**Walking toy mech with pilot**

**Who it is for**
- Children from four years, playing indoors on tables and hard floors.
- Sold online by a toy brand. Buyers judge it by pictures and a short clip, then send back what arrives broken, loose or dead.

**What it must do**
- Walk forward by itself at 30 mm/s or more, with legs that visibly step.
- Start a timed run at one press, with a flashing light and machine sounds.
- Carry a hammer on one arm and a claw on the other. A child poses both arms by hand and they stay where they are put.
- The claw opens with one hand, takes things up to 12 mm thick and holds 10 g.
- A pilot at least 40 mm tall stands in an open cockpit behind a guard. The guard stays shut or open, and the pilot comes out.

**Limits**
- Height at most 200 mm with the cockpit shut and the arms down; width at most 140 mm.
- Mass at most 280 g with cells.
- Two AAA cells (IEC LR03, 10.5 x 44.5 mm each), 3 V in all.
- 100,000 a year.

**Abuse and safety**
- EN 71-1, ASTM F963 and IEC 62115.
- A brief pull of 70 N on anything a child can grip, also sideways on the arms, and a push of 133 N on the top.
- Holding the legs while it walks does no harm. Neither does 50 N fore or aft at the bottom of a foot, wherever the leg stands.
- Cells can be reached only with a tool, and the fastener can't get lost. A reversed cell does no damage.

**Delivery**
- Arrives fully assembled and survives parcel drops of 0.8 m.
- Nothing comes loose in the box, and no fasteners show on the front.

## Design

**What the brief asks in numbers**

I plan on 240 g with cells, or 2.4 N. A returning foot that drags with the whole weight at friction 0.5 needs 1.2 N. The hard cases are 50 N at the bottom of a foot, 70 N sideways on a forearm and 133 N on the roof.

**1. Walking without falling over**

Both feet stay on the floor and shuffle. Each has two wheels that roll forward only, so one foot holds while the other slides ahead.
- A foot that lifts would leave the centre of mass about 4 mm outside the other foot's inner edge. The torso would have to sway at every step.
- Driven wheels under fixed legs are simpler, but the legs would not step.

Each wheel has a 16-tooth ratchet and a pawl that lies on it by its weight. Rubber tyres give grip.

**2. Keeping the soles level**

The legs are 70 mm from hip to ankle and swing 9 degrees each way. On a rigid ankle that would lift one wheel by 45.2 x sin 9° = 7 mm. So a second link, 12 mm behind the leg, makes a parallelogram with the foot. The cranks stand half a turn apart, which keeps the two legs' heights within 0.2 mm of each other.

**3. One motor in a 16 mm case**

A size 130 motor stands upright over the gears and drives them through a crown gear. Laid across, it needs no crown gear, but it is 36.5 mm long with its shaft and would widen the case to match.
- Ratio: 24/8 x 31/11 x 32/10 x 36/12 = 81. The crank turns at 8,000/81 = 99 rpm.
- Torque given: 0.6 mN·m x 81 x 0.62 efficiency = 30 mN·m.
- Torque needed, with that leg's crank pin nearest the hip and the other's, which pushes back as hard, farthest from it: 1.2 N x (70/13.5 + 70/18.5) x 2.5 mm = 27 mN·m.
- Speed: each foot sweeps 22 mm, so a turn gives 44 mm at best. Allowing 32 mm for ratchet play and slip, it walks at 53 mm/s.

**4. Legs that a child holds**

The output gear drives the right crank through six sloping face teeth, pressed together by a 14 N spring. I estimate that they slip at 45 mN·m well greased and 110 mN·m at friction 0.3. That lies above the walking torque and below the 125 mN·m of a stalled motor.

At the ends of the stride the crank can't be driven backward, so the clutch can't help there. The links must take the load:
- Lever, 13.6 x 3.2 mm acetal: 50 N x 70 mm over 96 mm³ at the hip bore = 36 MPa. The 4.2 mm flanks of its slot are bent as well and must be worked out and tested.
- Crank pin, 5 mm: 219 N x 2 mm over 12 mm³ = 36 MPa.
- Rear link: 50 N acts 19 mm below the ankle, so the link carries 50 x 19/12 = 79 N. It bows 10 mm to pass a screw post, which gives about 59 MPa. Pushed, it bends further: with a buckling load of 222 N, 54/(1 - 79/222) + 5 = 89 MPa. Acetal yields near 65, so the link must become wider or straighter.
- Hip rod, 2.5 mm steel: 79 N x 11.2 mm over 1.53 mm³ = 578 MPa. It must be hardened and tempered, which isn't specified yet.

**5. Cockpit, drive and cells in one torso**

The cockpit lies in front, the gearbox in the middle and the cells across the back, where their 44.5 mm fits the 61 mm width. Cells in the feet would stand lower, but their leads would flex at every step. The torso parts front from back through the shoulder axis, so closing it traps both arms. Its screws go in from behind.

**6. Arms that stay put**

Each shoulder has a 12 mm journal with a flange, and an O-ring squeezed by 0.3 mm between flange and wall. Raised, the claw arm with 10 g asks about 16 mN·m; I estimate 100 mN·m of friction, which a child overcomes with 2.5 N at the forearm. Upper arm and forearm are one shape, because an elbow joint would add a weak place to a part that is pulled sideways. A 9 mm journal would turn more easily, at about 60 mN·m, but it would not hold that pull. Straight below the shoulder it would see 70 N x 40.3 mm over 65 mm³ = 43 MPa. At the claw forearm's front end, 32 mm ahead, the lever is 51.5 mm and the stress would be 55 MPa, against a yield of about 45 for ABS. With 12 mm round the same 5 mm bore, even a pull at the jaws' tips, 57 mm ahead, gives 70 N x 70 mm over 164 mm³ = 30 MPa. A 15 mm collar that bears on the torso's face takes part of the load, but I don't count on that.

**7. A claw for one finger**

A button drives a wedge 3.2 mm down behind the jaws' levers and turns each jaw by about 34 degrees. The tips open to about 16 mm. A 1.15 N spring shuts them with 1.15 x 6.1/13.4 = 0.5 N. At friction 0.3 that holds 0.3 N, and 10 g weighs 0.1 N.

**8. A guard that opens, a light that holds**

- The cage is glass-filled nylon. Its uprights spring inward by 1.5 mm, and their stubs snap into the brow with no separate pins. Small ridges click into recesses when it is shut and when it is raised.
- The beacon has two tabs, 15.7 mm long, in grooves of the rear torso, and the front torso shuts them in. Glue alone would leave the 70 N pull to one bond.

**9. Supply and leads**

A 3 A slide switch breaks the supply, which carries 0.6 A when walking. The board gets a resettable fuse and a transistor that blocks reversed cells; its parts aren't drawn yet. Ribs keep a reversed cell off the plus plates. Three plugs, each different, reach the board. The four gearbox leads pass a fork that guides them, then form a loop so that the back can be held clear. No lead enters an arm or a leg.

**Making it, at 100,000 a year**

- Shells, arms, legs, feet and jaws: injection-moulded ABS, mostly with 1.5 mm walls, parted at their seams.
- Gears, cranks, levers, links, wheels and pawls: moulded acetal, for low friction.
- Beacon: clear red PC. Pilot: soft PVC. Tyres: pressed natural rubber.
- Output shaft, hip axle and hip rod: cold-headed steel. Contacts: stamped. Springs: coiled.
- Bought: motor, switches, speaker, LED, connectors, dowel pins, O-rings, E-clip, door screw and insert, 28 tapping screws, ribbon, cells.

**Putting it together**

1. Build the clutch on its shaft, lay the gear train in the right case half, grease it and close it. Press in the hip rod.
2. Lay wheels and pawls in the soles and screw the feet on. Close the leg shells round the links.
3. Slide both legs on the hip axle, fit the E-clip and snap the covers on.
4. Build the claw and close the arms and shoulders.
5. Fit out the torso's front and back. Lay in gearbox and arms, plug in the gearbox and screw the torso shut.
6. Glue in the ribbon that lifts the cells out, then add cells and door. The door's M2 screw is captive.

For service, the back comes off with four screws, and each hip cover has a notch beside it for a blade.

**Check against the brief**

- Speed 30 mm/s: 53 expected; to be tested.
- Stepping legs: met, each foot sweeps 22 mm, though it doesn't lift.
- One-press timed run, light and sound: button, LED and speaker are in place; the chip and its program are still missing.
- Hammer and claw on arms posed by hand: met. That the arms stay put: to be tested.
- Claw: met, about 16 mm and 10 g. The button needs an estimated 6 to 11 N, which is firm for a four-year-old at the end of the stroke. Children must try it; the jaw spring has grip to spare if it must be softer.
- Pilot 40 mm: met, 47 mm, and it comes out.
- Guard stays shut or open: to be tested. Squeezing its uprights can unsnap it; it snaps back in, but longer stubs or stiffer uprights must prevent that.
- Height 200 mm: met, 180 mm. Width 140 mm: met, about 126 mm.
- Mass 280 g: 240 g estimated; to be weighed.
- Two AAA cells, 3 V: met.
- 70 N pull: at the jaws' tips the shoulder journal sees 30 MPa against a yield of about 45. The upper arm is weaker and yields from about 80 N sideways; to be tested there and on every other grip.
- 133 N on the top: I estimate about 45 MPa at the beacon's tabs, where PC yields near 60. Their 1.2 mm ABS rails yield at about 45 and must be worked out too; to be tested.
- Held legs: to be tested, since the slip torque depends on grease.
- 50 N at a foot: missed, since the rear link yields when pushed. The crank pin and the lever's hip section hold; the lever's slot is unproven. With a stronger link and a hardened hip rod, the leg as a whole is to be tested.
- Tool-only door, captive screw, reversed cells: met.
- Fully assembled, no fasteners on the front: met.
- Parcel drops, nothing loose in the box and the rest of the standards: to be tested.
- Still open: play in the links lets the torso rock by about 2 degrees, which may feel loose. The links need closer bores, or the toy brand's consent, which isn't in yet.

design.py (build123d, millimetres) builds the pieces and their assembly, and ends with product, the parts list, where each made piece names the folder of its shop programs. Its other words: bodies: what moves as one, the first standing still; joins: how the copies of a body hold; joints: a tree, each at 0 in the pose drawn; stops: copies that meet at the end of a range; loops: pins that close a linkage; couples: gears, screws, belts and cables; followers: pushed along until they touch; rolls: how it runs on the floor; springs: their two ends; cables: drawn only; order: each copy with the way it comes from, and how far; show: about six seconds of the product at work; along: threaded on before the wire is fixed; yearly: how many are made in a year; spec: the ratings, loads, sizes and flows of such a product; drives: what moves each axis; tools: tool points with their payload. Part 1 of 4:

FILE: design.py
"""Walking toy mech with pilot: moulded shells round a geared walking drive. The front is -y, the robot's left is +x."""
import math
from functools import cache

from build123d import *


X, Y, Z = Vector(1, 0, 0), Vector(0, 1, 0), Vector(0, 0, 1)

# Mouldings
WALL = 1.5
THIN_WALL = 1.2
EDGE = 0.9  # radius of the shells' edges
DRAFT = math.tan(math.radians(1))
BOSS_DRAFT = math.tan(math.radians(0.6))
ENGRAVE = 0.35
RUN = 0.15  # play of a moulded bore on a steel pin

# Tapping screws 2.3 x 8 in a post of one half and a well of the other
SCREW_D, SCREW_L, SCREW_HEAD = 2.3, 8, (4.4, 1.9)
PILOT_D, CLEAR_D, POST_D, WELL_D, WELL_BORE, WELL_FLOOR, SPIGOT = 1.8, 2.5, 4.6, 6.8, 4.8, 1.4, 0.8

# Axes, as (y, z)
SEAM = 6  # y of the joint between the torso's halves
SHOULDER = (SEAM, 139.5)
HIP, LEG_LENGTH, LINK_GAP, LEG_X = (-2, 89), 70, 12, 21.5
ANKLE = (HIP[0], HIP[1] - LEG_LENGTH)
REAR_HIP, REAR_ANKLE = (HIP[0] + LINK_GAP, HIP[1]), (ANKLE[0] + LINK_GAP, ANKLE[1])
CRANK_R, CRANK_RISE = 2.5, 16  # the legs swing 9 degrees each way
CRANK = (HIP[0], HIP[1] + CRANK_RISE)
CAGE_AXIS = (-5.4, 163.3)

CRANK_POSE = 33
HAMMER_POSE, CLAW_POSE = 17, 0

# Torso. A body is a point inside it and its outlines from the front (x, z), side (y, z) and top (x, y); a bevel is a face through three points
ROOF, STEP, FLOOR, BACK, BROW, FLANK = 167.4, 159.4, 112.5, 33.5, -9, 30.4
FLANK_LINE = [(28, STEP), (FLANK, 140), (FLANK, 124), (23.9, 116)]
CHEST_FRONT = [(-24.4, STEP), (-26.3, 138.5)]
BELLY_FRONT = [(-26, 139), (-30.5, 112)]
BELLY_FACET = [(30, -14.2, 139.4), (20.9, -24.6, 138.5), (30.2, -15.5, 124)]
TRUNK = dict(about=(0, 6, 140), front=[(0, ROOF), (25.6, ROOF), *FLANK_LINE, (0, 116)],
             side=[(BROW, 116), (BROW, ROOF), (SEAM, ROOF), (27, 164.6), (BACK, 154.8), (BACK, 123), (29, 116)])
CHEST = dict(about=(0, 0, 148), front=[(0, STEP), *FLANK_LINE[:3], (0, 124)], side=[(12, 124), (12, STEP), *CHEST_FRONT],
             bevels=[[(30, -14.2, 139.4), (27.2, -25.8, 142.6), (26.4, -24.8, STEP)], [(30, -14.2, 139.4), (26.9, -25.8, 142.4), (17.5, -27.2, 138.1)]])
BELLY = dict(about=(0, 0, 128), front=[(0, 146), (29.6, 146), *FLANK_LINE[1:], (0, 110)], side=[(14, 110), (14, 146), (-22, 146), *BELLY_FRONT],
             bevels=[BELLY_FACET, [(30.2, -15.5, 124), (11, -31, 112), (23.6, -12, 116)]])
WAIST = dict(about=(0, 0, 110), front=[(0, 126), (24.4, 126), (22.4, 108), (22.4, 99), (19, 95.4), (0, 95.4)], top=[(0, -28), (15, -28), (23, -19), (24.5, SEAM), (23, 22), (15, 31), (0, 31)])
BUMPER = dict(about=(0, -10, 104), front=[(0, 112.9), (21, 112.9), (26.5, 108), (26.5, 99), (23.4, 94.2), (0, 94.2)],
              side=[(-33.6, 112.4), (-35.6, 110), (-35.6, 97), (-33.6, 94.8)], top=[(23, -35.6), (26, -33)], ends=[(0, 12, 0)])
SKIRT = dict(about=(0, 10, 106), front=[(0, 112.9), (21, 112.9), (26.5, 108), (26.5, 100.5), (0, 100.5)], top=[(0, 0), (26.5, 0)], ends=[(0, 22.8, 0)])
NOSE_FRONT = -40.4
NOSE = dict(about=(0, -33, 105), front=[(0, 112.5), (8, 112.5), (9.2, 111), (9.2, 96.8), (0, 96.8)], side=[(-39.2, 112.4), (NOSE_FRONT, 110.6), (NOSE_FRONT, 99.5), (-38.6, 97.4)], ends=[(0, -22, 0)])
CREST = dict(about=(0, -30, 112), front=[(0, 115), (3.8, 115), (5.6, 112), (5.6, 106), (0, 106)], side=[(-37.6, 114.6), (-39.6, 111)], ends=[(0, -12, 0)])
CROTCH_X, CROTCH_BACK = 10.1, 30.2
CROTCH = dict(about=(0, 0, 92), front=[(0, 80.6), (CROTCH_X, 80.6), (CROTCH_X, 108), (0, 108)], side=[(-31, 98), (-28, 81), (12, 80.4), (CROTCH_BACK, 85), (CROTCH_BACK, 108)])
PEDESTAL = dict(about=(0, 14, 167.5), front=[(0, 170), (10.9, 170), (11.7, 166.4)], side=[(2.2, 166.4), (3.2, 170), (21.5, 169.7), (25, 167.6), (26, 164)], bevels=[[(0, 2, 167), (5, 2, 167), (0, 26, 163.8)]])
ARCH = [(-29, 93.8), (-23, 98), (-16, 106.6), (SEAM, 107), (14, 106.8), (21, 101), (21.6, 93.8)]  # the opening over each hip
COCKPIT, COCKPIT_BACK = [(11.1, FLOOR - 1), (18.8, 127), (18.8, 160.4)], -17.6
RING_X, RING_BASE, RING_TOP, RING_NOTCH = 33.9, 18, 14.3, (4, 9.5)
LAMP, LAMP_SIZE, LAMP_SEAT = (16.3, 104), (4.7, 3.9), -37.4
BUTTON_Z, BUTTON_SIZE, BUTTON_TRAVEL, BUTTON_FLOAT = 105.3, (12, 7.6), 0.3, 0.4
ROLLER, ROLLER_R, ROLLER_W, ROLLER_RIBS = (-31.2, 90.8), 3.4, 10.2, 6
TORSO_SCREWS = [(s * x, y, z) for x, y, z in ((22.4, SEAM, 161), (16.8, -9, 117.6)) for s in (1, -1)]
BAY_X, BAY_Z, BAY_FLOOR, CELL_Y, CELL_PITCH = 24.1, (130.8, 152.6), 21, 26.4, 10.8  # for two IEC LR03 cells, 10.5 x 44.5 at most
CELL_Z = [sum(BAY_Z) / 2 + s * CELL_PITCH / 2 for s in (-1, 1)]
CONTACT_T, CONTACT_L, CONTACT_W, TAB_W, TAB_L, TAB_BARB, CELL_L = 0.2, 10.4, 4, 3, 3.6, 0.25, 44.3
CONTACT_X = BAY_X - CONTACT_T
GUARD_H, GUARD_Y, BRIDGE_W = 0.55, CELL_Y + 2.4, 2  # ribs beside each plus plate let only a cell's pip reach it
RIBBON_W, RIBBON_T, POLE_X = 6, 0.15, 10  # the ribbon that lifts the cells out, and the polarity marks
SADDLE_X, SADDLE_D = 19.2, 10.62  # ribs that cradle the cells
DOOR_LEDGE, DOOR_SCREW, DOOR_HOOKS, LUG_D, LUG_Y = 0.7, (13.6, 127), (-12, 12), 6.6, (30.4, 31.8)
DOOR_SCREW_L, DOOR_THREAD, DOOR_WAIST, DOOR_LIP = 8, 3, 1.5, 1.65  # a captive M2 screw: once through the door's undersize hole, its waist turns there and its thread keeps it in
INSERT_Y = LUG_Y[1] - DOOR_SCREW_L + DOOR_THREAD
SPEAKER_Z, SPEAKER_D, SPEAKER_H, SPEAKER_Y = 117.4, 23, 5, 28.7
SWITCH_Z, SWITCH_Y, SWITCH_SIZE, SWITCH_KNOB, SWITCH_PITCH, SWITCH_TRAVEL = 91, CROTCH_BACK - WALL, (12.7, 6.4, 6.6), 3.9, 4.7, 2.2  # an SS-12D10
BOARD_SIZE, BOARD_Y, BOARD_Z, BOARD_HOLES = (44, 20, 1), 16.2, sum(BAY_Z) / 2, [(-15.5, 0), (15.5, 0)]  # its screws end between the cells
BOARD_POST_Y = BOARD_Y + BOARD_SIZE[2]
JST = {"PH": (2, 1.95, (1.7, 2.8), 6, 8), "ZH": (1.5, 1.5, (1.3, 2.2), 4.5, 5.6)}  # JST series: pitch, end pin to end, pins to sides, height bare and mated
SOCKETS = {"J1": ("PH", 2, (17.5, 6.6)), "J2": ("PH", 4, (16, -5.6)), "J3": ("ZH", 4, (-16, 6.4))}
BEACON_Y, BEACON_Z, BEACON_R, BEACON_X, AERIAL_X, HEIGHT = 14.6, 169, 8.4, (-9.3, 2.3, 9.3), 6.3, 180
BEACON_TAB, BEACON_TAB_X, BEACON_TAB_END, RAIL_PLAY = (162.3, 163.5), 11.6, 22, 0.3  # its tabs run well past its middle, so that a push or a pull doesn't twist them
LED_AT = (-3.5, BEACON_Y, 168)

# Cockpit, cage and pilot
LINER_WALL = 1.1
LINER_RIM = [(-24.9, STEP - 0.1), (-26.6, 139), (-30.1, FLOOR + 0.1)]
LINER_BACK = [(-20.5, FLOOR + 0.1), (-19.3, 153), (-15.5, 157.8), (-9.2, 160.2)]
PANEL = [(17.7, 159.3), (25.9, 158.4), (26.6, 142.9), (17.7, 138.6)]
DIALS = [(-22, 153.4, 2), (-22, 145.8, 1.6)]  # x, z, radius
CAGE_BAR, CAGE_HUB, CAGE_TILT, CAGE_OPEN = 3.6, 2.1, 27, 100
HUB_X, STUB_D, STUB_L = (13.78, 17.65), 2.5, 1.6  # the uprights spring inward as their stubs snap into the brow, where they turn freely
DETENT_H, DETENT_W, DETENT_L, DETENT_OPEN = 0.5, 1.5, 2.7, 98  # a ridge beside each stub rides over the notch's wall, and clicks into a recess when the cage is shut or raised
CAGE_PATH = [(15.6, *CAGE_AXIS), (15.6, -13, 166.6), (15.8, -32, 158.6), (15.8, -37, 150.5), (15.6, -37.3, 141.5), (13.8, -37.3, 129), (12.2, -35.6, 114.7)]
CAGE_LOOP = [(14, -37.3, 130.2), (21.2, -35.6, 130.2), (20.7, -34.7, 121.6), (12.7, -36.2, 118.2)]
CAGE_CROSS, CAGE_PLATE, CAGE_HOLE_PITCH = 145.7, (117.4, 129), 4.9
NOTCH_X = (HUB_X[0] - STUB_L - 0.15, HUB_X[1] + 0.1)
PILOT_LINE = [(-30.5, 116), (-31.5, 124.6), (-28, 133), (-27, 139), (-27, 160)]  # (y, z) of the figure's middle
PEG_Z, PEG_D, PEG_Y = 141, 3, (-23.5, -27)  # the peg in the figure's back

# Leg, about its middle plane; +x is its outer side
HIP_DRUM, HIP_DRUM_R, HIP_OUT, HIP_IN = (-3, 86.4), 16.8, 11.4, 10.8
KNEE, KNEE_R, KNEE_X, KNEE_STRAP = (27.2, 63), 13, 14, 3.8
SHIN_X = 12
SHIN_FRONT = [(-15, 28), (2.3, 47.8)]
SHIN_BAND = [(8.6, -8.3, 23.3), (8.6, 7.3, 46.5), (SHIN_X, -5.2, 20.6)]
HIP_BOX = dict(about=(0, -4, 82), side=[(-17, 97), (-20.6, 93.5), (-20.6, 78.4), (-9, 71), (8, 68.6), (12, 80), (6, 97), (-17, 97)], top=[(6.6, -20.6), (10.2, -17), (10.2, 12)],
               bevels=[[(6.6, -20.6, 79.4), (6.6, -9, 71.8), (10.2, -9, 75.8)]])
THIGH = dict(about=(0, 16, 78), side=[(0, 101), (11, 98), (37.5, 73), (30, 57), (7, 66), (0, 80), (0, 101)], top=[(9.4, 0), (9.4, 40)], bevels=[[(6.4, 11, 98), (6.4, 37.5, 73), (9.4, 9, 95.8)]])
SHIN = dict(about=(0, 14, 35), side=[(-17.9, 9), (19, 63.9), (35.6, 62), (28.2, 9), (-17.9, 9)], top=[(SHIN_X, -20), (SHIN_X, 40)],
            bevels=[SHIN_BAND, [(SHIN_X, 25, 48), (SHIN_X, 19, 22), (7.6, 33.7, 48)]])
RIDGE = dict(about=(0, 0, 32), side=[(-15, 10), *SHIN_FRONT, (16, 47.8), (6, 10), (-15, 10)], bevels=[[(5.2, -15, 28), (5.6, 2.3, 47.8), (8.6, -8.3, 23.3)]], top=[(9.6, -20), (9.6, 20)])
WEB = dict(about=(0, 11, 57), side=[(-1, 42), (7.4, 73), (22, 73), (22, 42), (-1, 42)], bevels=[[(3.4, 0, 47.4), (3.8, 5.8, 70), (8.6, 16, 60)]], top=[(8.9, 0), (8.9, 20)])
CUFF = dict(about=(0, -5, 17), side=[(-26.4, 9), (-15.6, 27.9), (-12, 28.6), (4, 28.6), (4, 9), (-26.4, 9)],
            bevels=[[(5.4, -15.4, 28), (12.6, -5.6, 20.4), (14.7, -6.8, 12)], [(5, -15, 28.2), (12.6, -5.2, 20.5), (9, -3, 25.5)]], top=[(15.4, -20), (15.4, 5)])
VENT_FACE = [(SHIN_X, 17, 30), (12.3, -4.2, 21), (24, 5.7, 13)]
OUTER_FLARE = dict(about=(4, 8, 16), side=[(-8, 34), (-8, 9.5), (25, 9.5), (25, 34), (-8, 34)],
                   bevels=[VENT_FACE, [(12.3, -5.4, 20.3), (14.7, -6.5, 12), (24, 5.7, 13)], [(SHIN_X, 17, 30), (23, 15, 17), (11, 25, 17)], [(24, 5.7, 13), (23, 15, 17), (23.4, 15, 10)]])
INNER_FLARE = dict(about=(4, 8, 16), side=[(-8, 34), (-8, 9.5), (25, 9.5), (25, 34), (-8, 34)],
                   bevels=[[(SHIN_X, 15, 29), (12.2, -4.2, 21), (17, 8, 13)], [(12.2, -5.4, 20.3), (13.8, -6.5, 12), (17, 8, 13)], [(SHIN_X, 15, 29), (16.5, 15, 15), (10.6, 25, 17)]])
HEM = [(-30, 24.8), (-17, 24.4), (-6.5, 12), (6, 12.8), (15, 16.6), (34, 18.6), (34, 0), (-30, 0)]
VENT, VENT_PITCH = [(13.4, 26.4), (2.4, 21.6), (6.4, 16.4), (13, 20.6)], 1.7
DAMPER = [(22.6, 50), (15, 36.5)]
LEG_SCREWS = [(6.3, *ANKLE), (2, 8.2, 54.4), (0, 30, 64), (0, -13, 83)]  # x: how far into the inner half the post reaches
LEVER_X, LEVER_W, LEVER_PEG, LEVER_PEG_D, LEVER_TOP, LEVER_WAY = (-9.2, -6), 13.6, (HIP[0], HIP[1] - 11.5), 4, 112.4, 10.8  # 36 MPa with 50 N at the foot
ROD_D, ROD_L, LINK_PLAY = 2.5, 56, 0.1  # the parallelogram's fits leave the torso about 2 degrees of play
COVER_R, COVER_T, RECESS_R, RECESS_X = 8.15, 1.3, 7.5, (6.1, 7.4)  # the hip cover snaps into a recess: underside and top of its floor
HOOK_W, HOOK_T, HOOK_BARB, HOOK_CATCH, HOOK_ANGLE = 3.5, 1, 0.45, 3.1, -45  # its hooks are 7 long and bend by 1.2%
HIP_D, HIP_HEAD, HIP_GROOVE, HIP_GRIP = 4, (6.5, 1.3), (3.2, 0.65), LEG_X + RECESS_X[1] + 0.15  # the hip axle holds both legs on between its head and an E-clip
FOLLOWER_BOW, EYE_D, EYE_X, EYE_FUNNEL, EYE_SWING = [(19, 68), (20.5, 47)], 7, 6.4, (5.9, 2.4), 9.2  # the upper eye; its funnels catch the rod's point anywhere in its guide
PISTON_AT, PISTON_TILT, PISTON_L, PISTON_TAB = (-3.6, 46.4), 14.5, 26, (-9.8, -8.2)
KNUCKLE = [(-8.9, 35.2), (-10.2, 41.2), (-4.6, 46.4), (2, 47.7)]
KNUCKLE_SEAT = [(-1.2, 43.85), (2.25, 47.8), (2.15, 47.9), (-1.2, 47.3)]

# Foot
SOLE_Z, SOLE_T, AXLE_Z, CHEEK_X, TOWER_X = 1.4, 1.3, 4.8, (4.7, 7.25), 5
PIN_L, ANKLE_D = 12, 5.8  # axles, ankle pins and pawls are shut in at both ends
TOE_EDGE, HEEL_EDGE, WELT_Z, INSTEP_PLATE = 2.2, 1.2, 3.8, [(7.2, -23.4), (9.2, -20.6), (10.8, -19.6), (12, -13), (9, -9)]
TOE_PLAN = [(0, -36), (6.9, -36), (15, -8), (12, -1), (0, -1)]
HEEL_PLAN = [(11, -6), (24, 7), (22.6, 29.5), (17, 34), (-12, 34), (-16.2, 29.5), (-17.5, 8), (-11, -6), (11, -6)]
TOE = dict(about=(0, -20, 6), top=TOE_PLAN, side=[(-36, 7.6), (-34, 10.2), (-18.5, 18), (-15, 17.2), (-4, 7.4)], bevels=[[(6.9, -35, 9), (6.9, -19, 18.5), (14.8, -8, 5.5)]], ends=[(0, 0, -3)])
INSTEP = dict(about=(0, -16, 10), side=[(-28, -3), (-22, 16.2), (-17.4, 20.2), (-15.6, 19.6), (-6, 9), (-6, -3), (-28, -3)], bevels=[[(6.5, -22, 16.2), (6.3, -17.4, 20.2), (11.6, -13, 9)]], top=[(7, -26), (11.6, -12)])
TONGUE = dict(about=(0, -13, 16), side=[(-22, -3), (-18.6, 17.6), (-15.6, 23), (-9, 23), (-9, -3), (-22, -3)], front=[(6.4, -3), (6, 17.6), (3.2, 23)])
HEEL = dict(about=(0, 14, 4), top=HEEL_PLAN, twin=False, front=[(24, 5.2), (19.5, 8.8), (-13.5, 8.8), (-17.5, 5.2)], side=[(34, 6.6), (30, 8.8)], ends=[(0, 0, -3)])
SPINE = dict(about=(0, 14, 7), front=[(10.4, -3), (10.4, 8.4), (7.6, 13), (0, 13)], side=[(-9, -3), (-9, 13), (22, 13), (31.4, 10.8), (33.6, 7), (33.6, -3), (-9, -3)])
TOWER = dict(about=(0, 0, 18), side=[(-16.1, -3), (-15.4, 22), (-12.6, 26), (3, 26), (14.4, 23), (16, -3), (-16.1, -3)], top=[(2.6, -15.8), (TOWER_X + 0.5, -10), (TOWER_X + 0.5, 16)])
WHEELS_Y, WHEEL_D, TYRE, RATCHET, PAWL_BACK = (-24, 21.2), 10, (6.4, 3, 0.5), (16, 4.3, 3.5), 8.5  # tyre: seat, width, stretch; ratchet: teeth, tip and root radius
AXLE_SEAT = AXLE_Z + 1.1
WHEEL_BOSS_D, WHEEL_GATE_X = 3.1, 4.2  # one end of the hub is a thrust boss, beside which the gate lies sunk
WHEEL_POSE, PAWL_POSE, PAWL_LIFT = 8, 1.8, 21  # each pawl lies on the back of a tooth
SOLE_SCREWS = (-9.6, 3.9)

# Shoulder and arms. An arm is drawn about its forearm's axis, with z up the upper arm, which leans in by ARM_TILT
BALL_X, BALL_R = (34.2, 42, 51.5), 14.1  # inner face, joint, tip
JOURNAL_D, FLANGE_D, RING_CORD, RING_SQUEEZE = 12, 16, 1.5, 0.3  # an O-ring behind the torso's wall gives the friction; 30 MPa with 70 N sideways at the jaws' tips
SHOULDER_WALL, FLANGE_T, SHOULDER_SEAT = 2.5, 2.2, (33.6, 35.6)  # the torso's wall at the journal; the floor under the shoulder's screw
FLANGE_X = RING_X - SHOULDER_WALL - RING_CORD + RING_SQUEEZE
ARM_X, ARM_DROP, ARM_TILT = 49.6, 40.3, 13.5
ARM_RISE = ARM_DROP / math.cos(math.radians(ARM_TILT))
UPPER_ARM = dict(about=(0, 0, 24), twin=False, front=[(0, 31.9), (7.4, 30), (7.4, 19), (5, 15), (-5, 15), (-7.2, 19), (-7.2, 30.4), (0, 31.9)],
                 top=[(3.4, -6.2), (7.4, -3.6), (7.4, 4), (4.5, 6.2), (-4.5, 6.2), (-7.2, 4), (-7.2, -3.6), (-3.4, -6.2), (3.4, -6.2)])
# The upper arm is ribbed and goes on into the ball, solid where it enters, and its flat sides lie on ribs of base and cap. Pegs (z, depth of their cores) key its halves against shear; it yields from about 80 N sideways
ROOT_X, ROOT_Z, ROOT_SOLID, ARM_RIB, ARM_PEGS, ARM_PEG_D = (37.2, 46.5), (26, 47.4), 37.2, 1.2, ((22, 6.6), (34, 3.2)), 3.4
ARM_TAPER = [(6.2, 20), (4.6, 32)]  # the front and back walls thicken toward the root
ROOT_SIDES = [[((x - ARM_X) / math.cos(math.radians(ARM_TILT)) + z * math.tan(math.radians(ARM_TILT)), z) for z in ROOT_Z] for x in ROOT_X]
ROOT = dict(about=(1, 0, 42), twin=False, top=[(3.4, -6), (7.2, -3.5), (7.2, 3.9), (4.4, 6), (-4.4, 6), (-7, 3.9), (-7, -3.5), (-3.4, -6), (3.4, -6)],
            front=[*ROOT_SIDES[0], *ROOT_SIDES[1][::-1], ROOT_SIDES[0][0]])
ROOT_HOLES = [ARM_RISE - (x - ARM_X + ARM_DROP * math.tan(math.radians(ARM_TILT))) * math.sin(math.radians(ARM_TILT)) for x in (ROOT_X[0] + WALL / 2, ROOT_X[1] - WALL / 2)]
ARM_PAD = dict(about=(6, 0, 24), twin=False, front=[(2, 31.3), (9.6, 29.3), (9.8, 18.6), (7, 16.4), (2, 16)], top=[(2, -5), (9.8, -4.2), (9.8, 4.6), (2, 5.6), (2, -5)])
ELBOW, ELBOW_R, ELBOW_X, ELBOW_LUG = (2.2, 3.4), 8, 13.2, (9.4, 13)
STRUT = [(-8.2, 31), (-16.4, 9)]
HAMMER_BARREL = [(0, 8), (5.5, 8), (7.6, 5), (7.6, -18), (11.6, -18.6), (12.9, -20.4), (12.9, -22.4), (11, -23), (11, -25), (9.4, -25.4), (9.4, -27.4), (7.2, -28), (7.2, -37.8), (5, -38), (5, -41.7), (0, -42)]  # (radius, y)
HAMMER_ROOM = [(0, 6.6), (4.8, 6.6), (6.2, 4.5), (6.2, -19.7), (10.4, -20.1), (10.4, -21.7), (8, -24), (5.8, -26.8), (5.8, -36.4), (3.6, -36.6), (3.6, -40.3), (0, -40.6)]
COLLAR_Y, COLLAR_R, COLLAR_L, DOME_R, DOME_H = -38, 13.6, 6.4, 12.9, 6.4
WRIST_Y, WRIST_D, WRIST_FLANGE = -32, 8, 11
WRIST_KEY = [(1.6, 3.2), (1, 5.3), (-1, 5.3), (-1.6, 3.2)]
CLAW_BARREL = [(0, 8), (5.5, 8), (7.6, 5), (7.6, -4), (9.4, -6), (9.4, -26), (8, -27), (8, WRIST_Y + 0.4), (0, WRIST_Y)]
CLAW_ROOM = [(0, 6.6), (4.8, 6.6), (6.2, 4.5), (6.2, -4.6), (8, -6.6), (8, -25.2), (6.6, -26.2), (6.6, WRIST_Y + 1.85), (0, WRIST_Y + 1.45)]
FOREARM_SCREW = (-11.5, 0)

# Claw, about the middle of the wrist
CLAW_MID, JAW_SPAN, JAW_Y, JAW_OPEN = -2.1, 7.2, -9.5, 35
CLAW_BOX = dict(about=(-2, -7, 0), twin=False, top=[(-13.8, 0), (9.6, 0), (9.6, -12.4), (5, -16.6), (-10.5, -16.6), (-13.8, -14), (-13.8, 0)], front=[(-13.8, 10.6), (-12.6, 11.8), (8, 11.8), (9.6, 10.2)], ends=[(0, 0, -11.2)])
CLAW_HUMP = dict(about=(1, -7, 10), twin=False, top=[(-8.4, -0.6), (9, -0.6), (9, -12), (6.2, -15.2), (-7, -15.2), (-8.4, -13), (-8.4, -0.6)], front=[(-8.4, 11.4), (-6, 13.2), (6, 13.2), (9, 11.4)], ends=[(0, 0, 4)])
THUMB_H, FINGER_H, JAW_HUB, JAW_PIN_L = 5.4, 8.9, 5.4, 20  # half heights; each pin stands 4.4 deep in either half
THUMB_BLADE = [(-1.6, -5.6), (-1.6, -3.8), (1, -0.6), (-5, 0.4), (-5.3, -4.6), (-2.9, -11.5), (3.2, -15), (3.2, -11.8), (-0.2, -9.5)]
FINGER_BLADE = [(-1, -0.6), (3.5, -0.6), (2.7, -7.8), (-0.5, -15.2), (-11.1, -15.2), (-11.1, -11.6), (-3.4, -11.2), (-1, -6.4)]
CLAW_BUTTON_Y, CLAW_BUTTON_D, CLAW_BUTTON_STOP, CLAW_BUTTON_TOP, CLAW_TRAVEL = -6, 5, 10.2, 16.6, 3.2
TOE_AT, TOE_R, TOE_Z, WEDGE_SLOPE = (4.6, 1.2), 1, (0.4, 4.6), 0.88  # the jaws' levers, from their pivots
TAIL_AT, TAIL_Z, TAIL_TOP = (1.2, 6.1), -3.2, -0.7
WEDGE_X, WEDGE_Y, WEDGE_Z, WING = 3.6, (-10.4, -1.8), (2.8, 8.2), (5, -3.1)  # the button's wedge, and the wings that run in the housing's channels
CLAW_SCREW, BUTTON_SEAT = (CLAW_MID, -13, -SPIGOT), (CLAW_MID, -8.3, 0)

# Gearbox: 8 to 24, 11 to 31, 10 to 32 and 12 to 36 teeth, in all 81 to 1
MODULE, SHIFT, BACKLASH, CENTRE_PLAY = 0.5, 0.3, 0.06, 0.05
PINION_TEETH, CROWN_TEETH = 8, 24
FIRST_PAIR, MIDDLE_PAIR, LAST_PAIR = (11, 31), (10, 32), (12, 36)
FIRST_CENTRES, MIDDLE_CENTRES, LAST_CENTRES = (MODULE * sum(pair) / 2 + CENTRE_PLAY for pair in (FIRST_PAIR, MIDDLE_PAIR, LAST_PAIR))
CROWN_D = 13.7  # its rim passes the second gear's pinion by 0.55
TRAIN_ANGLES = (-9, 89, 142)  # from each shaft to the next, from the crank up


def polar(centre, radius, angle):
    return centre[0] + radius * math.cos(math.radians(angle)), centre[1] + radius * math.sin(math.radians(angle))


THIRD = polar(CRANK, LAST_CENTRES, TRAIN_ANGLES[0])
SECOND = polar(THIRD, MIDDLE_CENTRES, TRAIN_ANGLES[1])
CROWN = polar(SECOND, FIRST_CENTRES, TRAIN_ANGLES[2])
MOTOR_FACE, MOTOR_SIZE, PINION_Z = CROWN[1] + 11.8, (15, 20, 25), (-7.6, -2.2)  # a 130 motor: flats, diameter, length
CASE_X, SHAFT_D = 8, 2
OUTPUT_D, OUTPUT_FLAT, OUTPUT_END, OUTPUT_KNURL = 3, 1, 10.5, (5.8, 8.5)  # the flat sets the cranks half a turn apart before the knurls bite
CASE = dict(about=(0, 3, 110), side=[(-6.5, 84.6), (14.5, 84.6), (20, 99), (20, 120), (17.5, 129), (-10, 129), (-13.4, 121), (-13.4, 99), (-6.5, 84.6)], top=[(CASE_X, 0), (CASE_X, 1)])
CRADLE = dict(about=(0, 2, 140), side=[(CROWN[0] + y, z) for y, z in ((-11.6, 122), (11.6, 122), (11.6, MOTOR_FACE + 26.4), (-11.6, MOTOR_FACE + 26.4), (-11.6, 122))], top=[(CASE_X, 0), (CASE_X, 1)])
CRADLE_X, CRADLE_BACK = 8.8, CROWN[0] + 11.6
CASE_SCREWS = [(4, 93.2), (-9.4, 120.6), (14.7, 125.2)]
DRUM_D, DRUM_X, CRANK_PIN_D, CASE_BOSS_X, DRUM_BOSS_D, ROD_BOSS_D = 10.2, (5.6, 6.55, 11.9), 5, CROTCH_X + 0.3, 12.8, 6.8
# Clutch: the output gear slides off face teeth on the right crank. It slips at 45 mN m well greased, 75 with friction 0.2 and 110 with 0.3; the motor stalls at 125
CLUTCH_TEETH, CLUTCH_R, CLUTCH_H, CLUTCH_RAMP, CLUTCH_SLIDE = 6, (3.4, 5), 0.7, 16, 1.3  # a ramp takes 16 degrees of the turn and climbs at 30
OUTPUT_X = (CLUTCH_H - DRUM_X[0], -2.2)
PUSH_SWITCH_Y, PUSH_LEGS = -35.5, (3.25, 2.25)  # front of a 6 x 6 x 5 tact switch's body, and its legs
FORK, FORK_X = (-5.2, 144), 14


# Features that many pieces share

def cut(*tools):
    add(list(tools), mode=Mode.SUBTRACT)


def on_x(point, x=0):
    return Vector(x, *point)


def plane_of(points, about):
    """The plane through three points, facing away from about."""
    a, b, c = map(Vector, points)
    normal = (b - a).cross(c - a).normalized()
    return Plane(a, z_dir=normal if normal.dot(a - Vector(about)) > 0 else -normal)


def faceted(body, pull, seam=0.0, inset=0.0, edge=EDGE, proud=0.0):
    """A convex body of flat faces with rounded edges, drafted along pull from the seam; inset moves every face inward, proud outward."""
    about, faces = Vector(body["about"]), [[Vector(p) for p in face] for face in body.get("bevels", ())]
    for view, place, along in (("front", lambda p: Vector(p[0], 0, p[1]), Y), ("side", on_x, X), ("top", Vector, Z)):
        line = [place(p) for p in body.get(view, ())]
        faces += [[a, b, a + along] for a, b in zip(line, line[1:])]
    planes = [(p.origin, p.z_dir) for p in (plane_of(face, about) for face in faces)]
    planes += [(Vector(p), Vector(p).normalized() * math.copysign(1, (Vector(p) - about).dot(Vector(p)))) for p in body.get("ends", ())]
    if body.get("twin", True):
        planes += [(Vector(-p.X, p.Y, p.Z), Vector(-n.X, n.Y, n.Z)) for p, n in planes if abs(n.X) > 1e-6]
    radius = 0 if inset else edge
    solid = Solid.make_box(200, 200, 200, Plane(about - Vector(100, 100, 100)))
    for point, normal in planes:
        if abs(normal.dot(pull)) < DRAFT:
            across = (normal - pull * normal.dot(pull)).normalized()
            slide = pull - normal * normal.dot(pull)
            point += slide * ((seam * sum(pull) - point.dot(pull)) / slide.dot(pull))
            normal = (across + pull * DRAFT).normalized()
        point -= normal * (inset + radius)
        if max((Vector(v) - point).dot(normal) for v in solid.vertices()) > 0.02:
            solid = solid.split(Plane(point, z_dir=normal), Keep.BOTTOM)
    return solid.offset_3d([], radius + proud, kind=Kind.ARC) if radius else solid


def block(x, y, z):
    """A box between two values along each axis."""
    (x0, x1), (y0, y1), (z0, z1) = sorted(x), sorted(y), sorted(z)
    return Solid.make_box(x1 - x0, y1 - y0, z1 - z0, Plane((x0, y0, z0)))


def rod(a, b, d, d_end=None):
    """A cylinder or cone from a to b."""
    a, b = Vector(a), Vector(b)
    plane = Plane(a, z_dir=b - a)
    return Solid.make_cylinder(d / 2, (b - a).length, plane) if d_end in (None, d) else Solid.make_cone(d / 2, d_end / 2, (b - a).length, plane)


def ball(centre, d):
    return Plane(centre, z_dir=(1, 2, 0.5)) * Solid.make_sphere(d / 2)


def turned(profile, origin, axis, seam=None):
    """The profile (radius, height) revolved about the axis through origin."""
    plane = Plane(origin, x_dir=seam, z_dir=axis)
    return Solid.revolve(Face(Wire.make_polygon([plane.from_local_coords((r, 0, h)) for r, h in profile])), 360, Axis(origin, axis))


def led_in(a, b, d, chamfer):
    """A bore from a to b with a lead-in at both mouths."""
    a, b, r = Vector(a), Vector(b), d / 2
    length = (b - a).length
    return turned([(0, -0.1), (r + chamfer + 0.1, -0.1), (r, chamfer), (r, length - chamfer), (r + chamfer + 0.1, length + 0.1), (0, length + 0.1)], a, (b - a).normalized())


def narrowed(outline, by):
    """An outline with every side moved inward."""
    points = [Vector(p) for p in outline]
    sides = list(zip(points, points[1:] + points[:1]))
    turn = math.copysign(1, sum(a.cross(b).Z for a, b in sides))
    inward = [Z.cross(b - a).normalized() * turn for a, b in sides]
    return [tuple(p + (m + n) * (by / (1 + m.dot(n))))[:2] for p, m, n in zip(points, inward[-1:] + inward, inward)]


def prism(view, outline, start, end, draft=0.0):
    """An outline in the "front", "side" or "top" view, extruded from start to end; draft narrows it on the way."""
    place = {"front": lambda p, t: (p[0], t, p[1]), "side": lambda p, t: (t, *p), "top": lambda p, t: (*p, t)}[view]
    near, far = [place(p, start) for p in outline], [place(p, end) for p in narrowed(outline, abs(end - start) * draft)]
    sides = [[near[k - 1], near[k], far[k], far[k - 1]] for k in range(len(near))]
    return Solid(Shell([Face(Wire.make_polygon(face)) for face in (near, far, *sides)])).fix()


def box2(a, b):
    return [(a[0], b[0]), (a[1], b[0]), (a[1], b[1]), (a[0], b[1])]


def both_sides(half):
    return [*half, *[(-x, z) for x, z in reversed(half)]]


def strip(a, b, width):
    """The outline of a straight band from a to b."""
    side = Z.cross(Vector(b) - Vector(a)).normalized() * (width / 2)
    return [(p[0] + s * side.X, p[1] + s * side.Y) for p, s in ((a, 1), (b, 1), (b, -1), (a, -1))]


def layer(solid, plane, low, high):
    """What lies between two heights over a plane: for ribs and grooves on a slanted face."""
    return solid & Solid.make_box(400, 400, high - low, Plane(plane.from_local_coords((-200, -200, low)), plane.x_dir, plane.z_dir))


def twins(*solids):
    return [*solids, *[s.mirror(Plane.YZ) for s in solids]]


def fused(solids):
    return solids[0].fuse(*solids[1:]) if len(solids) > 1 else solids[0]


def post(at, way, length):
    """The boss that a screw cuts into, from its mouth to the wall."""
    return rod(at, Vector(at) + way * length, POST_D, POST_D + 2 * length * BOSS_DRAFT)


def pilot_hole(at, way, depth):
    return turned([(0, -0.1), (PILOT_D / 2 + 0.4, -0.1), (PILOT_D / 2 + 0.02, 0.4), (PILOT_D / 2 + 0.02 - depth * BOSS_DRAFT, depth), (0, depth)], at, way)


def well(at, way, length):
    """The tube that takes a screw's head and centres its post."""
    return rod(Vector(at) + way * SPIGOT, Vector(at) - way * length, WELL_D, WELL_D + 2 * length * BOSS_DRAFT)


def well_mouth(at, way):
    r = POST_D / 2 + 0.08
    return turned([(0, -WELL_FLOOR - 0.1), (CLEAR_D / 2, -WELL_FLOOR - 0.1), (CLEAR_D / 2, 0), (r, 0), (r, SPIGOT - 0.3), (r + 0.4, SPIGOT + 0.1), (0, SPIGOT + 0.1)], at, way)


def well_bore(at, way, length):
    return rod(Vector(at) - way * WELL_FLOOR, Vector(at) - way * length, WELL_BORE, WELL_BORE + 2 * length * BOSS_DRAFT)


def mirrored(shape):
    with BuildPart() as piece:
        add(shape.mirror(Plane.YZ))
    return piece.part


# Torso

def shoulder_boss(side, inset=0.0):
    """The notched boss round the left shoulder."""
    at, face = on_x(SHOULDER), RING_X - inset * SHOULDER_WALL / WALL
    ring = turned([(0, 26), (RING_BASE - 2 * inset, 26), (RING_BASE - 2 * inset, 29.4), (RING_TOP - 1.1 * inset, RING_X + 0.3), (0, RING_X + 0.3)], at, X, Y * -side)
    if not inset:
        ring -= [block((26, 40), (SEAM - 20, SEAM + 20), (at.Z + s * RING_NOTCH[0], at.Z + s * RING_NOTCH[1])) - rod(at + X * 25, at + X * 35, 2 * RING_BASE + 1.8, 2 * RING_TOP - 1.2) for s in (1, -1)]
    return ring.split(Plane((face, SEAM, 0), z_dir=(1, side * DRAFT, 0)), Keep.BOTTOM)


@cache
def torso_skin(side, inset=0.0):
    """The torso's outer body, drafted for the front half (side -1) or the rear half (side 1)."""
    bodies = [TRUNK, CHEST, BELLY, WAIST, BUMPER, NOSE, CREST, CROTCH] if side < 0 else [TRUNK, WAIST, SKIRT, CROTCH]
    return fused([faceted(body, Y * side, SEAM, inset) for body in bodies] + twins(shoulder_boss(side, inset)))


def beyond_seam(side):
    return block((-60, 60), (SEAM, SEAM - side * 80), (60, 190))


def hip_arches():
    """The openings over the hips."""
    return twins(prism("side", ARCH, CROTCH_X - 1, 30))


def hip_walls(side):
    """Ceiling and inner wall of the hip openings."""
    end = -34.6 if side < 0 else 30.2
    drift = abs(end - SEAM) * BOSS_DRAFT
    ceiling = prism("front", box2((CROTCH_X - 1.2, 25.4), (107.3, 108.5)), SEAM, end, -BOSS_DRAFT)
    wall = prism("top", [(CROTCH_X - 1.45, SEAM), (CROTCH_X - 0.05, SEAM), (CROTCH_X - 0.05 + drift, end), (CROTCH_X - 1.45 - 1.7 * drift, end)], ARCH[0][1] - 0.2, 108)
    return twins(ceiling & torso_skin(side, WALL / 2), wall)


def torso_notches(side):
    """Openings that run in from the seam: shoulder bores, seats of the gearbox, ways of cranks and levers, the beacon's slot."""
    z, r, lever = HIP[1], ROD_BOSS_D / 2 + 0.1, LEG_X + LEVER_X[1] + 1
    last = on_x(HIP if side < 0 else REAR_HIP)
    notches = [rod(on_x(SHOULDER, 28), on_x(SHOULDER, 36), JOURNAL_D + 0.2), rod(last + X * 7, last + X * 11, 2 * r), block((7, 11), (last.Y, SEAM - side), (z - r, z + r))]
    if side < 0:
        r = DRUM_BOSS_D / 2 + 0.3
        return twins(*notches, prism("front", box2((7, lever), (CRANK[1] - r, CRANK[1] + r)), SEAM + 1, HIP[0] - LEVER_WAY, BOSS_DRAFT))
    notches.append(prism("front", box2((CROTCH_X + 1, lever), (106, 110)), SEAM - 1, HIP[0] + LEVER_WAY, BOSS_DRAFT))
    notches.append(prism("front", box2((7, 11), (THIRD[1] - 2.5, THIRD[1] + 2.5)), SEAM - 1, THIRD[0] + 2.6, BOSS_DRAFT))
    return twins(*notches) + [prism("front", box2((BEACON_X[0] - 0.45, BEACON_X[2] + 0.45), (BEACON_TAB[1] - 2, 175)), SEAM - 1, BEACON_Y + BEACON_R + 0.25, BOSS_DRAFT)]


def cockpit_window():
    return prism("front", both_sides(COCKPIT), -32.4, BROW + 2.5, BOSS_DRAFT)


def cockpit_floor():
    """The bumper's top and its crest, carried on under the pilot's feet."""
    top, room = (fused([faceted(body, -Y, SEAM, inset) for body in (BUMPER, CREST)]) for inset in (0, WALL))
    return (top - room) & block((-12.4, 12.4), (-33, COCKPIT_BACK), (110.2, 116))


def cage_notch(grow=0.0):
    """The slot in the brow for an upright of the cage; its sloping back stops the raised cage."""
    y = CAGE_AXIS[0] + CAGE_BAR / 2 + 0.15 + grow
    outline = [(-12, 159.8 - grow), (y, 160.3 - grow), (y, 162.9 - grow / 3), (y + 4.5, 169.2 - grow / 3), (-12, 169.2)]
    return (prism("side", outline, 10, 21) + rod(on_x(CAGE_AXIS, 10), on_x(CAGE_AXIS, 21), 2 * (CAGE_HUB + RUN + 0.9 * grow))) & prism("front", box2((NOTCH_X[0] - grow, NOTCH_X[1] + grow), (150, 175)), -12, 4, BOSS_DRAFT)


def cage_stub_slots():
    (y, z), r, (x0, x1) = CAGE_AXIS, (STUB_D + RUN) / 2, (NOTCH_X[1] - 0.3, NOTCH_X[1] + DETENT_H + THIN_WALL + 0.3)
    return twins(fused([rod((x0, y, z), (x1, y, z), 2 * r), block((x0, x1), (y, 4), (z - r, z + r))]))


def detent_recesses(raised):
    """Where the cage's ridges rest in the notches' outer walls. The recesses of the shut cage run out to the front, those of the raised cage to the back."""
    angle, side = 180 - CAGE_TILT - DETENT_OPEN * raised, 1 if raised else -1
    root = polar(CAGE_AXIS, DETENT_W / 2, angle + 90 * side)
    tip, low, end = polar(root, DETENT_L + 0.15, angle), CAGE_AXIS[1] - 0.35, SEAM + 1 if raised else BROW - 3
    drift = abs(end - tip[0]) * DRAFT
    return twins(prism("side", [(root[0], low), root, tip, (end, tip[1] + drift), (end, low - drift)], NOTCH_X[1] - 0.3, NOTCH_X[1] + DETENT_H))


def detent_backing():
    """Keeps the notches' outer walls at full thickness behind the recesses."""
    y, z = CAGE_AXIS
    return twins(prism("front", box2((NOTCH_X[1] + 0.8, NOTCH_X[1] + DETENT_H + THIN_WALL), (z - 0.6, ROOF)), y + 3, BROW, -BOSS_DRAFT))


def lamp_oval(y, grow):
    return Plane((LAMP[0], y, LAMP[1]), x_dir=X, z_dir=-Y) * Wire([Edge.make_ellipse(LAMP_SIZE[0] + grow, LAMP_SIZE[1] + grow)])


def belly_marks():
    """The U-shaped seam, the seam over it and the dimple on the slanted face under each panel."""
    face, z, r = plane_of(BELLY_FACET, BELLY["about"]), 129, 3.3
    u = [fused([rod((22.4, -40, z), (22.4, 0, z), 2 * k), block((19.4, 22.4), (-40, 0), (z - k, z + k))]) for k in (r, r - 0.6)]
    return twins(layer(u[0] - u[1] + block((22.1, 22.7), (-40, 0), (z + r - 0.3, 138.2)), face, -ENGRAVE, 1), layer(rod((27.8, -40, 126.6), (27.8, 0, 126.6), 2.2), face, -0.5, 1))


def roller_cheek():
    y, z = ROLLER
    with BuildPart() as cheek:
        with BuildSketch(Plane.YZ.offset(ROLLER_W / 2)):
            with BuildLine():
                ThreePointArc((y - 0.2, z + 4), (y - 4, z), (y - 0.2, z - 4))
                Polyline((y - 0.2, z - 4), (y + 2.7, z - 4.15), (y + 2.7, z + 4.15), (y - 0.2, z + 4))
            make_face()
        extrude(amount=2.7, taper=10)
        add(prism("front", box2((ROLLER_W / 2 + 0.15, 7.7), (z - 5, z + 5)), y + 2.2, y - 5, DRAFT), mode=Mode.INTERSECT)
    return cheek.part


def make_torso_front():
    inner = torso_skin(-1, WALL / 2)
    with BuildPart() as front:
        add(torso_skin(-1))
        cut(torso_skin(-1, WALL))
        cut(*hip_arches())
        add(faceted(PEDESTAL, -Y, SEAM, edge=0.7))
        # Lamp bezels and the cheeks of the roller
        add(twins(Solid.make_loft([lamp_oval(-35, 2.6), lamp_oval(LAMP_SEAT, 0.6)], True)))
        add(twins(roller_cheek()))
        # Cockpit: its opening and the floor that the pilot stands on
        cut(cockpit_window())
        add(cockpit_floor())
        add(hip_walls(-1) + [s & inner for s in twins(cage_notch(THIN_WALL)) + detent_backing()])
        x, _, z = TORSO_SCREWS[0]
        add([s & inner for s in [post(at, -Y, 24) for at in TORSO_SCREWS] + twins(prism("front", box2((x, 29), (z - 1.1, z + 1.3)), SEAM - 1, -12, -BOSS_DRAFT))])
        cut(beyond_seam(-1), *torso_notches(-1), *twins(cage_notch()))
        cut(*detent_recesses(False), *detent_recesses(True))
        cut(*cage_stub_slots(), *belly_marks(), *[pilot_hole(at, -Y, 13.6) for at in TORSO_SCREWS])
        cut(*[turned(box2((POST_D / 2 + 0.1, WELL_D / 2 + 0.15), (-0.1, 1)), at, -Y) for at in TORSO_SCREWS[:2]])
        with BuildSketch(Plane((0, NOSE_FRONT - 1, BUTTON_Z), x_dir=X, z_dir=Y)):
            RectangleRounded(BUTTON_SIZE[0] + 0.4, BUTTON_SIZE[1] + 0.4, 1)
        extrude(amount=WALL + 1.2, mode=Mode.SUBTRACT)
        cut(*twins(rod((LAMP[0], -39, LAMP[1]), (LAMP[0], -33.5, LAMP[1]), 3.1)), *twins(rod((2.6, -33, ROLLER[1]), (2.6, -27, ROLLER[1]), 2.1)))
    return front.part


def bay_recess():
    """Battery bay, the door's seat and its lug's seat."""
    x, z = DOOR_SCREW
    seat = box2((-BAY_X - DOOR_LEDGE, BAY_X + DOOR_LEDGE), (BAY_Z[0] - DOOR_LEDGE, BAY_Z[1] + DOOR_LEDGE))
    return [prism("front", box2((-BAY_X, BAY_X), BAY_Z), BAY_FLOOR, BACK + 1, -BOSS_DRAFT), prism("front", seat, BACK - WALL, BACK + 1),
            rod((x, INSERT_Y, z), (x, BACK, z), 3.3, 3.5), rod((x, LUG_Y[0], z), (x, BACK + 1, z), LUG_D + 0.4), block((x - LUG_D / 2 - 0.2, x + LUG_D / 2 + 0.2), (LUG_Y[0], BACK + 1), (z, BAY_Z[0] + 0.3))]


def pole_marks():
    """Plus and minus in the bay's floor under each cell."""
    bars = [(s * pole * POLE_X, z, w, h) for s, z in zip((1, -1), CELL_Z) for pole, w, h in ((1, 2.5, 0.6), (1, 0.6, 2.5), (-1, 2.5, 0.6))]
    return [block((x - w, x + w), (BAY_FLOOR - 0.3, BAY_FLOOR + 0.1), (z - h, z + h)) for x, z, w, h in bars]


def hook_slots():
    return [block((x - 2.7, x + 2.7), (BAY_FLOOR - 2, BACK - WALL), (BAY_Z[1] - 0.4, BAY_Z[1] + 2.6)) for x in DOOR_HOOKS]

def make_torso_rear():
    inner = torso_skin(1, WALL / 2)
    x, z = DOOR_SCREW
    with BuildPart() as rear:
        add(torso_skin(1))
        cut(torso_skin(1, WALL))
        cut(*hip_arches())
        add(faceted(PEDESTAL, Y, SEAM, edge=0.7))
        # Rails for the beacon's tabs
        groove = prism("front", narrowed(box2((0, BEACON_TAB_X), BEACON_TAB), -RAIL_PLAY), SEAM, BEACON_TAB_END + RAIL_PLAY, BOSS_DRAFT)
        rail = prism("front", box2((BEACON_X[2] + 0.5, BEACON_TAB_X + RAIL_PLAY + THIN_WALL), (BEACON_TAB[0] - RAIL_PLAY - THIN_WALL, 167)), SEAM, 30, -BOSS_DRAFT) - groove
        add(hip_walls(1) + [s & inner for s in twins(rail)])
        cut(beyond_seam(1), *torso_notches(1))
        # Battery bay with the boss of its door's insert
        add([prism("front", box2((-BAY_X - THIN_WALL, BAY_X + THIN_WALL), (BAY_Z[0] - THIN_WALL, BAY_Z[1] + THIN_WALL)), BAY_FLOOR - THIN_WALL, BACK - 1, -BOSS_DRAFT) & inner,
             prism("front", box2((-BAY_X - 2, BAY_X + 2), (BAY_Z[0] - 2, BAY_Z[1] + 2)), BACK - WALL - 1.2, BACK - 0.9) & inner,
             turned([(0, INSERT_Y - 4.5), (3, INSERT_Y - 4.5), (3.1, LUG_Y[0] - 1.2), (4.9, LUG_Y[0] - 1.2), (4.95, BACK), (0, BACK)], (x, 0, z), Y) & inner])
        # Ribs that the motor's cradle leans on
        add(twins(prism("front", box2((3.4, 4.6), (BAY_Z[1] + 0.6, BAY_Z[1] + 4.6)), CRADLE_BACK + 0.15, BACK, -BOSS_DRAFT) & inner))
        # Posts of the board, seat of the speaker, pocket of the switch
        add([rod((u, BOARD_POST_Y, BOARD_Z + v), (u, BAY_FLOOR - 0.5, BOARD_Z + v), POST_D, POST_D + 0.1) for u, v in BOARD_HOLES])
        r = SPEAKER_D / 2
        add(turned([(r - 1.2, SPEAKER_Y), (r + 0.1, SPEAKER_Y), (r + 0.15, SPEAKER_Y - 2.5), (r + 1.35, SPEAKER_Y - 2.5), (r + 1.45, BACK), (r - 1.3, BACK)], (0, 0, SPEAKER_Z), Y) & inner)
        w, depth, h = SWITCH_SIZE
        pocket = prism("front", box2((-w / 2 - 0.05, w / 2 + 0.05), (SWITCH_Z - h / 2 - 0.05, SWITCH_Z + h / 2 + 0.05)), SWITCH_Y, SWITCH_Y - depth, -BOSS_DRAFT)
        add(prism("front", box2((-CROTCH_X, CROTCH_X), (SWITCH_Z - h / 2 - 1.1, SWITCH_Z + h / 2 + 1.1)), SWITCH_Y - 2.2, SWITCH_Y + 0.5) & inner)
        cut(pocket)
        add([well(at, -Y, 45) & (inner + block((-30, 30), (-12, SEAM), (100, 170))) for at in TORSO_SCREWS])
        add(twins(prism("front", box2((19, 24), (115, 118.4)), SEAM, BACK, -BOSS_DRAFT) & inner))
        add(twins(prism("front", box2((r + 0.5, r + 3.6), (SPEAKER_Z - 2.7, SPEAKER_Z + 3)), SPEAKER_Y - 2.5, BACK, -BOSS_DRAFT) & inner))
        cut(*bay_recess(), *[well_bore(at, -Y, 45) for at in TORSO_SCREWS])
        saddle = prism("front", box2((SADDLE_X - 0.7, SADDLE_X + 0.7), (BAY_Z[0] - 0.5, BAY_Z[1] + 0.5)), BAY_FLOOR - 0.5, CELL_Y - 2.4, BOSS_DRAFT)
        add(twins(saddle - [rod((0, CELL_Y, v), (BAY_X, CELL_Y, v), SADDLE_D) for v in CELL_Z]))
        guards = [box2((s * (CONTACT_X - GUARD_H), s * (BAY_X + 0.6)), (v + k * (CONTACT_W / 2 + 0.1), v + k * (CONTACT_W / 2 + 1.5))) for s, v in zip((1, -1), CELL_Z) for k in (1, -1)]
        add([prism("front", guard, BAY_FLOOR - 0.5, GUARD_Y, BOSS_DRAFT) for guard in guards])
        cut(*pole_marks())
        add([rod((u, BAY_FLOOR - 0.1, BOARD_Z + v), (u, BAY_FLOOR + 1.4, BOARD_Z + v), 5.4, 3.5) for u, v in BOARD_HOLES])
        cut(*[well_mouth(at, -Y) for at in TORSO_SCREWS], *hook_slots(), rod((x, INSERT_Y - 5, z), (x, BACK, z), 3))
        cut(*[rod((u, BOARD_POST_Y - 1, BOARD_Z + v), (u, BAY_FLOOR + 2, BOARD_Z + v), PILOT_D) for u, v in BOARD_HOLES])
        cut(*twins(*[block((BAY_X - 0.25, BAY_X), (BAY_FLOOR - 2, BAY_FLOOR + 0.1), (v - TAB_W / 2, v + TAB_W / 2)) for v in CELL_Z]))
        with BuildSketch(Plane((0, 29, SPEAKER_Z), x_dir=X, z_dir=Y)):
            for row, length in ((0, 17), (3, 15), (6, 11)):
                with Locations((0, row), (0, -row)):
                    SlotOverall(length, 1.4)
        extrude(amount=5, mode=Mode.SUBTRACT)
        w, h = (SWITCH_KNOB + SWITCH_TRAVEL) / 2 + 0.25, SWITCH_KNOB / 2 + 0.25
        cut(block((-w, w), (SWITCH_Y - 0.1, BACK), (SWITCH_Z - h, SWITCH_Z + h)))
    return rear.part


def make_battery_door():
    x, z = DOOR_SCREW
    with BuildPart() as door:
        with BuildSketch(Plane.XZ.offset(-BACK)):
            with Locations((0, sum(BAY_Z) / 2)):
                RectangleRounded(2 * (BAY_X + DOOR_LEDGE) - 0.4, BAY_Z[1] - BAY_Z[0] + 2 * DOOR_LEDGE - 0.4, 0.6)
            with Locations((x, z + 2)):
                SlotCenterToCenter(4, LUG_D, rotation=90)
        extrude(amount=WALL)
        add(rod((x, LUG_Y[0], z), (x, BACK - WALL, z), LUG_D - 0.2))
        cut(turned([(0, 29), (DOOR_LIP / 2, 29), (DOOR_LIP / 2, LUG_Y[1] - 0.25), (1.1, LUG_Y[1]), (2.2, LUG_Y[1]), (2.25, BACK), (0, BACK)], (x, 0, z), Y))
        add([prism("side", [(BACK - 1, BAY_Z[1] - 2), (BACK - 1, BAY_Z[1] + 0.5), (BACK - WALL - 0.1, BAY_Z[1] + 0.5), (BACK - WALL - 0.1, BAY_Z[1] + 1.9), (BACK - 2.6, BAY_Z[1] + 1.9), (BACK - 2.6, BAY_Z[1] - 2)], u - 2.5, u + 2.5)
             for u in DOOR_HOOKS])
        add(twins(block((SADDLE_X - 0.55, SADDLE_X + 0.55), (CELL_Y + SADDLE_D / 2, BACK - 1), (CELL_Z[0] - 2.5, CELL_Z[1] + 2.5))))
    return door.part


def make_belly_button():
    w, h = BUTTON_SIZE
    back = NOSE_FRONT + WALL + BUTTON_FLOAT
    with BuildPart() as button:
        with BuildSketch(Plane((0, back + 1, BUTTON_Z), x_dir=X, z_dir=-Y)):
            RectangleRounded(w, h, 0.8)
        extrude(amount=3.7 + BUTTON_FLOAT, taper=1)
        fillet(button.edges().group_by(Axis.Y)[0], 0.5)
        add([block((-w / 2 - 0.7, w / 2 + 0.7), (back, back + 1), (BUTTON_Z - 2, BUTTON_Z + 2)), block((-3, 3), (back, back + 1), (BUTTON_Z - h / 2 - 1.2, BUTTON_Z))])  # stops behind the wall
        cut(block((-w / 2 + 1.3, w / 2 - 1.3), (back - 1.2, back + 1), (BUTTON_Z - h / 2 + 1.3, BUTTON_Z + h / 2 - 1.3)))
        add(rod((0, back - 1.3, BUTTON_Z), (0, PUSH_SWITCH_Y - 1.5, BUTTON_Z), 2.4))
    return button.part


def make_lamp():
    """A fluted oval lens on a peg."""
    a, b = LAMP_SIZE
    with BuildPart() as lamp:
        with BuildSketch(Plane.XZ):
            Ellipse(a, b)
        extrude(amount=3)
        add(ball((0, 7.2, 0), 18.6), mode=Mode.INTERSECT)
        cut(*[block((x - 0.2, x + 0.2), (-3, -0.4), (-b, b)) - ball((0, 7.2, 0), 17.9) for x in (-2.7, -0.9, 0.9, 2.7)])
        add(rod((0, -0.2, 0), (0, 3, 0), 3, 2.9))
    return lamp.part


def make_roller():
    """The ribbed roller under the bumper: a hollow half drum on two pegs."""
    y, z = ROLLER
    pitch = ROLLER_W / ROLLER_RIBS
    face = plane_of([on_x(p, x) for p, x in zip([*CROTCH["side"][:2], CROTCH["side"][0]], (0, 0, 1))], CROTCH["about"])
    with BuildPart() as roller:
        with BuildSketch(Plane((0, y, z), x_dir=X, z_dir=-Z)):
            with BuildLine():
                for k in range(ROLLER_RIBS):
                    x = k * pitch - ROLLER_W / 2
                    ThreePointArc((x, ROLLER_R - 0.65), (x + pitch / 2, ROLLER_R), (x + pitch, ROLLER_R - 0.65))
                Polyline((ROLLER_W / 2, ROLLER_R - 0.65), (ROLLER_W / 2 + 0.15, 0), (-ROLLER_W / 2 - 0.15, 0), (-ROLLER_W / 2, ROLLER_R - 0.65))
            make_face()
        revolve(axis=Axis((0, y, z), X))
        split(bisect_by=face, keep=Keep.TOP)
        cut(block((-1.2, 1.2), (y - 1.2, y + 4), (z - 1.3, z + 1.3)))
        add(twins(rod((2.6, y, z), (2.6, y + 3.6, z), 2)))
    return roller.part


def beacon_body(inset):
    x0, x1, x2 = BEACON_X
    middle = LED_AT[0]
    flutes = [p for a, b in ((x0 + 1.9, middle - 0.5), (middle + 0.5, x1 - 1.6)) for p in ((BEACON_R, a), (BEACON_R - 0.25, a + 0.25), (BEACON_R - 0.25, b - 0.25), (BEACON_R, b))]  # leave two rims and a rib
    profile = [(0, x0), (BEACON_R - 0.9, x0 + 0.3), (BEACON_R, x0 + 1.1), *flutes, (BEACON_R, x1 - 0.8), (BEACON_R - 0.9, x1), (5.4, x1 + 0.1), (5.4, x2 - 1.2), (4.2, x2 - 0.2), (0, x2)]
    room = [(0, x0 + inset), (BEACON_R - inset - 0.1, x0 + inset + 0.4), (BEACON_R - inset - 0.1, x1 - inset - 0.1), (5.4 - inset, x1 - inset + 0.1), (5.4 - inset, x2 - inset - 0.4), (0, x2 - inset - 0.1)]
    drums = turned(room if inset else profile, (0, BEACON_Y, BEACON_Z), X, -Z) & block((-20, 20), (0, 30), (BEACON_Z - 0.1, HEIGHT))
    plan = box2((x0 - 0.2, x2 + 0.2), (BEACON_Y - BEACON_R - 0.15, BEACON_Y + BEACON_R + 0.15))
    return [drums, prism("top", narrowed(plan, inset), BEACON_TAB[0] - inset, BEACON_Z + THIN_WALL - inset, BOSS_DRAFT)]


def make_beacon():
    with BuildPart() as beacon:
        add(beacon_body(0))
        add(turned([(0, BEACON_Z + 3), (1.85, BEACON_Z + 3), (1.1, HEIGHT - 0.4), (0.7, HEIGHT), (0, HEIGHT)], (AERIAL_X, BEACON_Y, 0), Z))
        add([turned([(0, 174.6), (1.9, 174.6), (1.4, 177.4), (1, 177.7), (0, 177.7)], (LED_AT[0] + s * 2.3, BEACON_Y - 3, 0), Z) for s in (1, -1)])
        add(block((-BEACON_TAB_X, BEACON_TAB_X), (SEAM + 0.3, BEACON_TAB_END), BEACON_TAB))
        cut(*beacon_body(THIN_WALL))
        # Socket of the LED
        add(turned([(1.56, LED_AT[2] + 1), (2.6, LED_AT[2] + 1), (2.7, 176.4), (0, 176.4), (0, 175.8), (1.49, 175.8)], (*LED_AT[:2], 0), Z))
    return beacon.part


# Cockpit

def chest_face():
    return plane_of([on_x(CHEST_FRONT[0]), on_x(CHEST_FRONT[1]), on_x(CHEST_FRONT[0], 1)], CHEST["about"])


def frame(outline, width=0.6):
    """A line round an outline of the front view, as a prism along y."""
    return prism("front", outline, -40, 0) - prism("front", narrowed(outline, width), -41, 1)


def ring(x, z, r, width=0.6):
    return rod((x, -40, z), (x, 0, z), 2 * r) - rod((x, -41, z), (x, 1, z), 2 * (r - width))
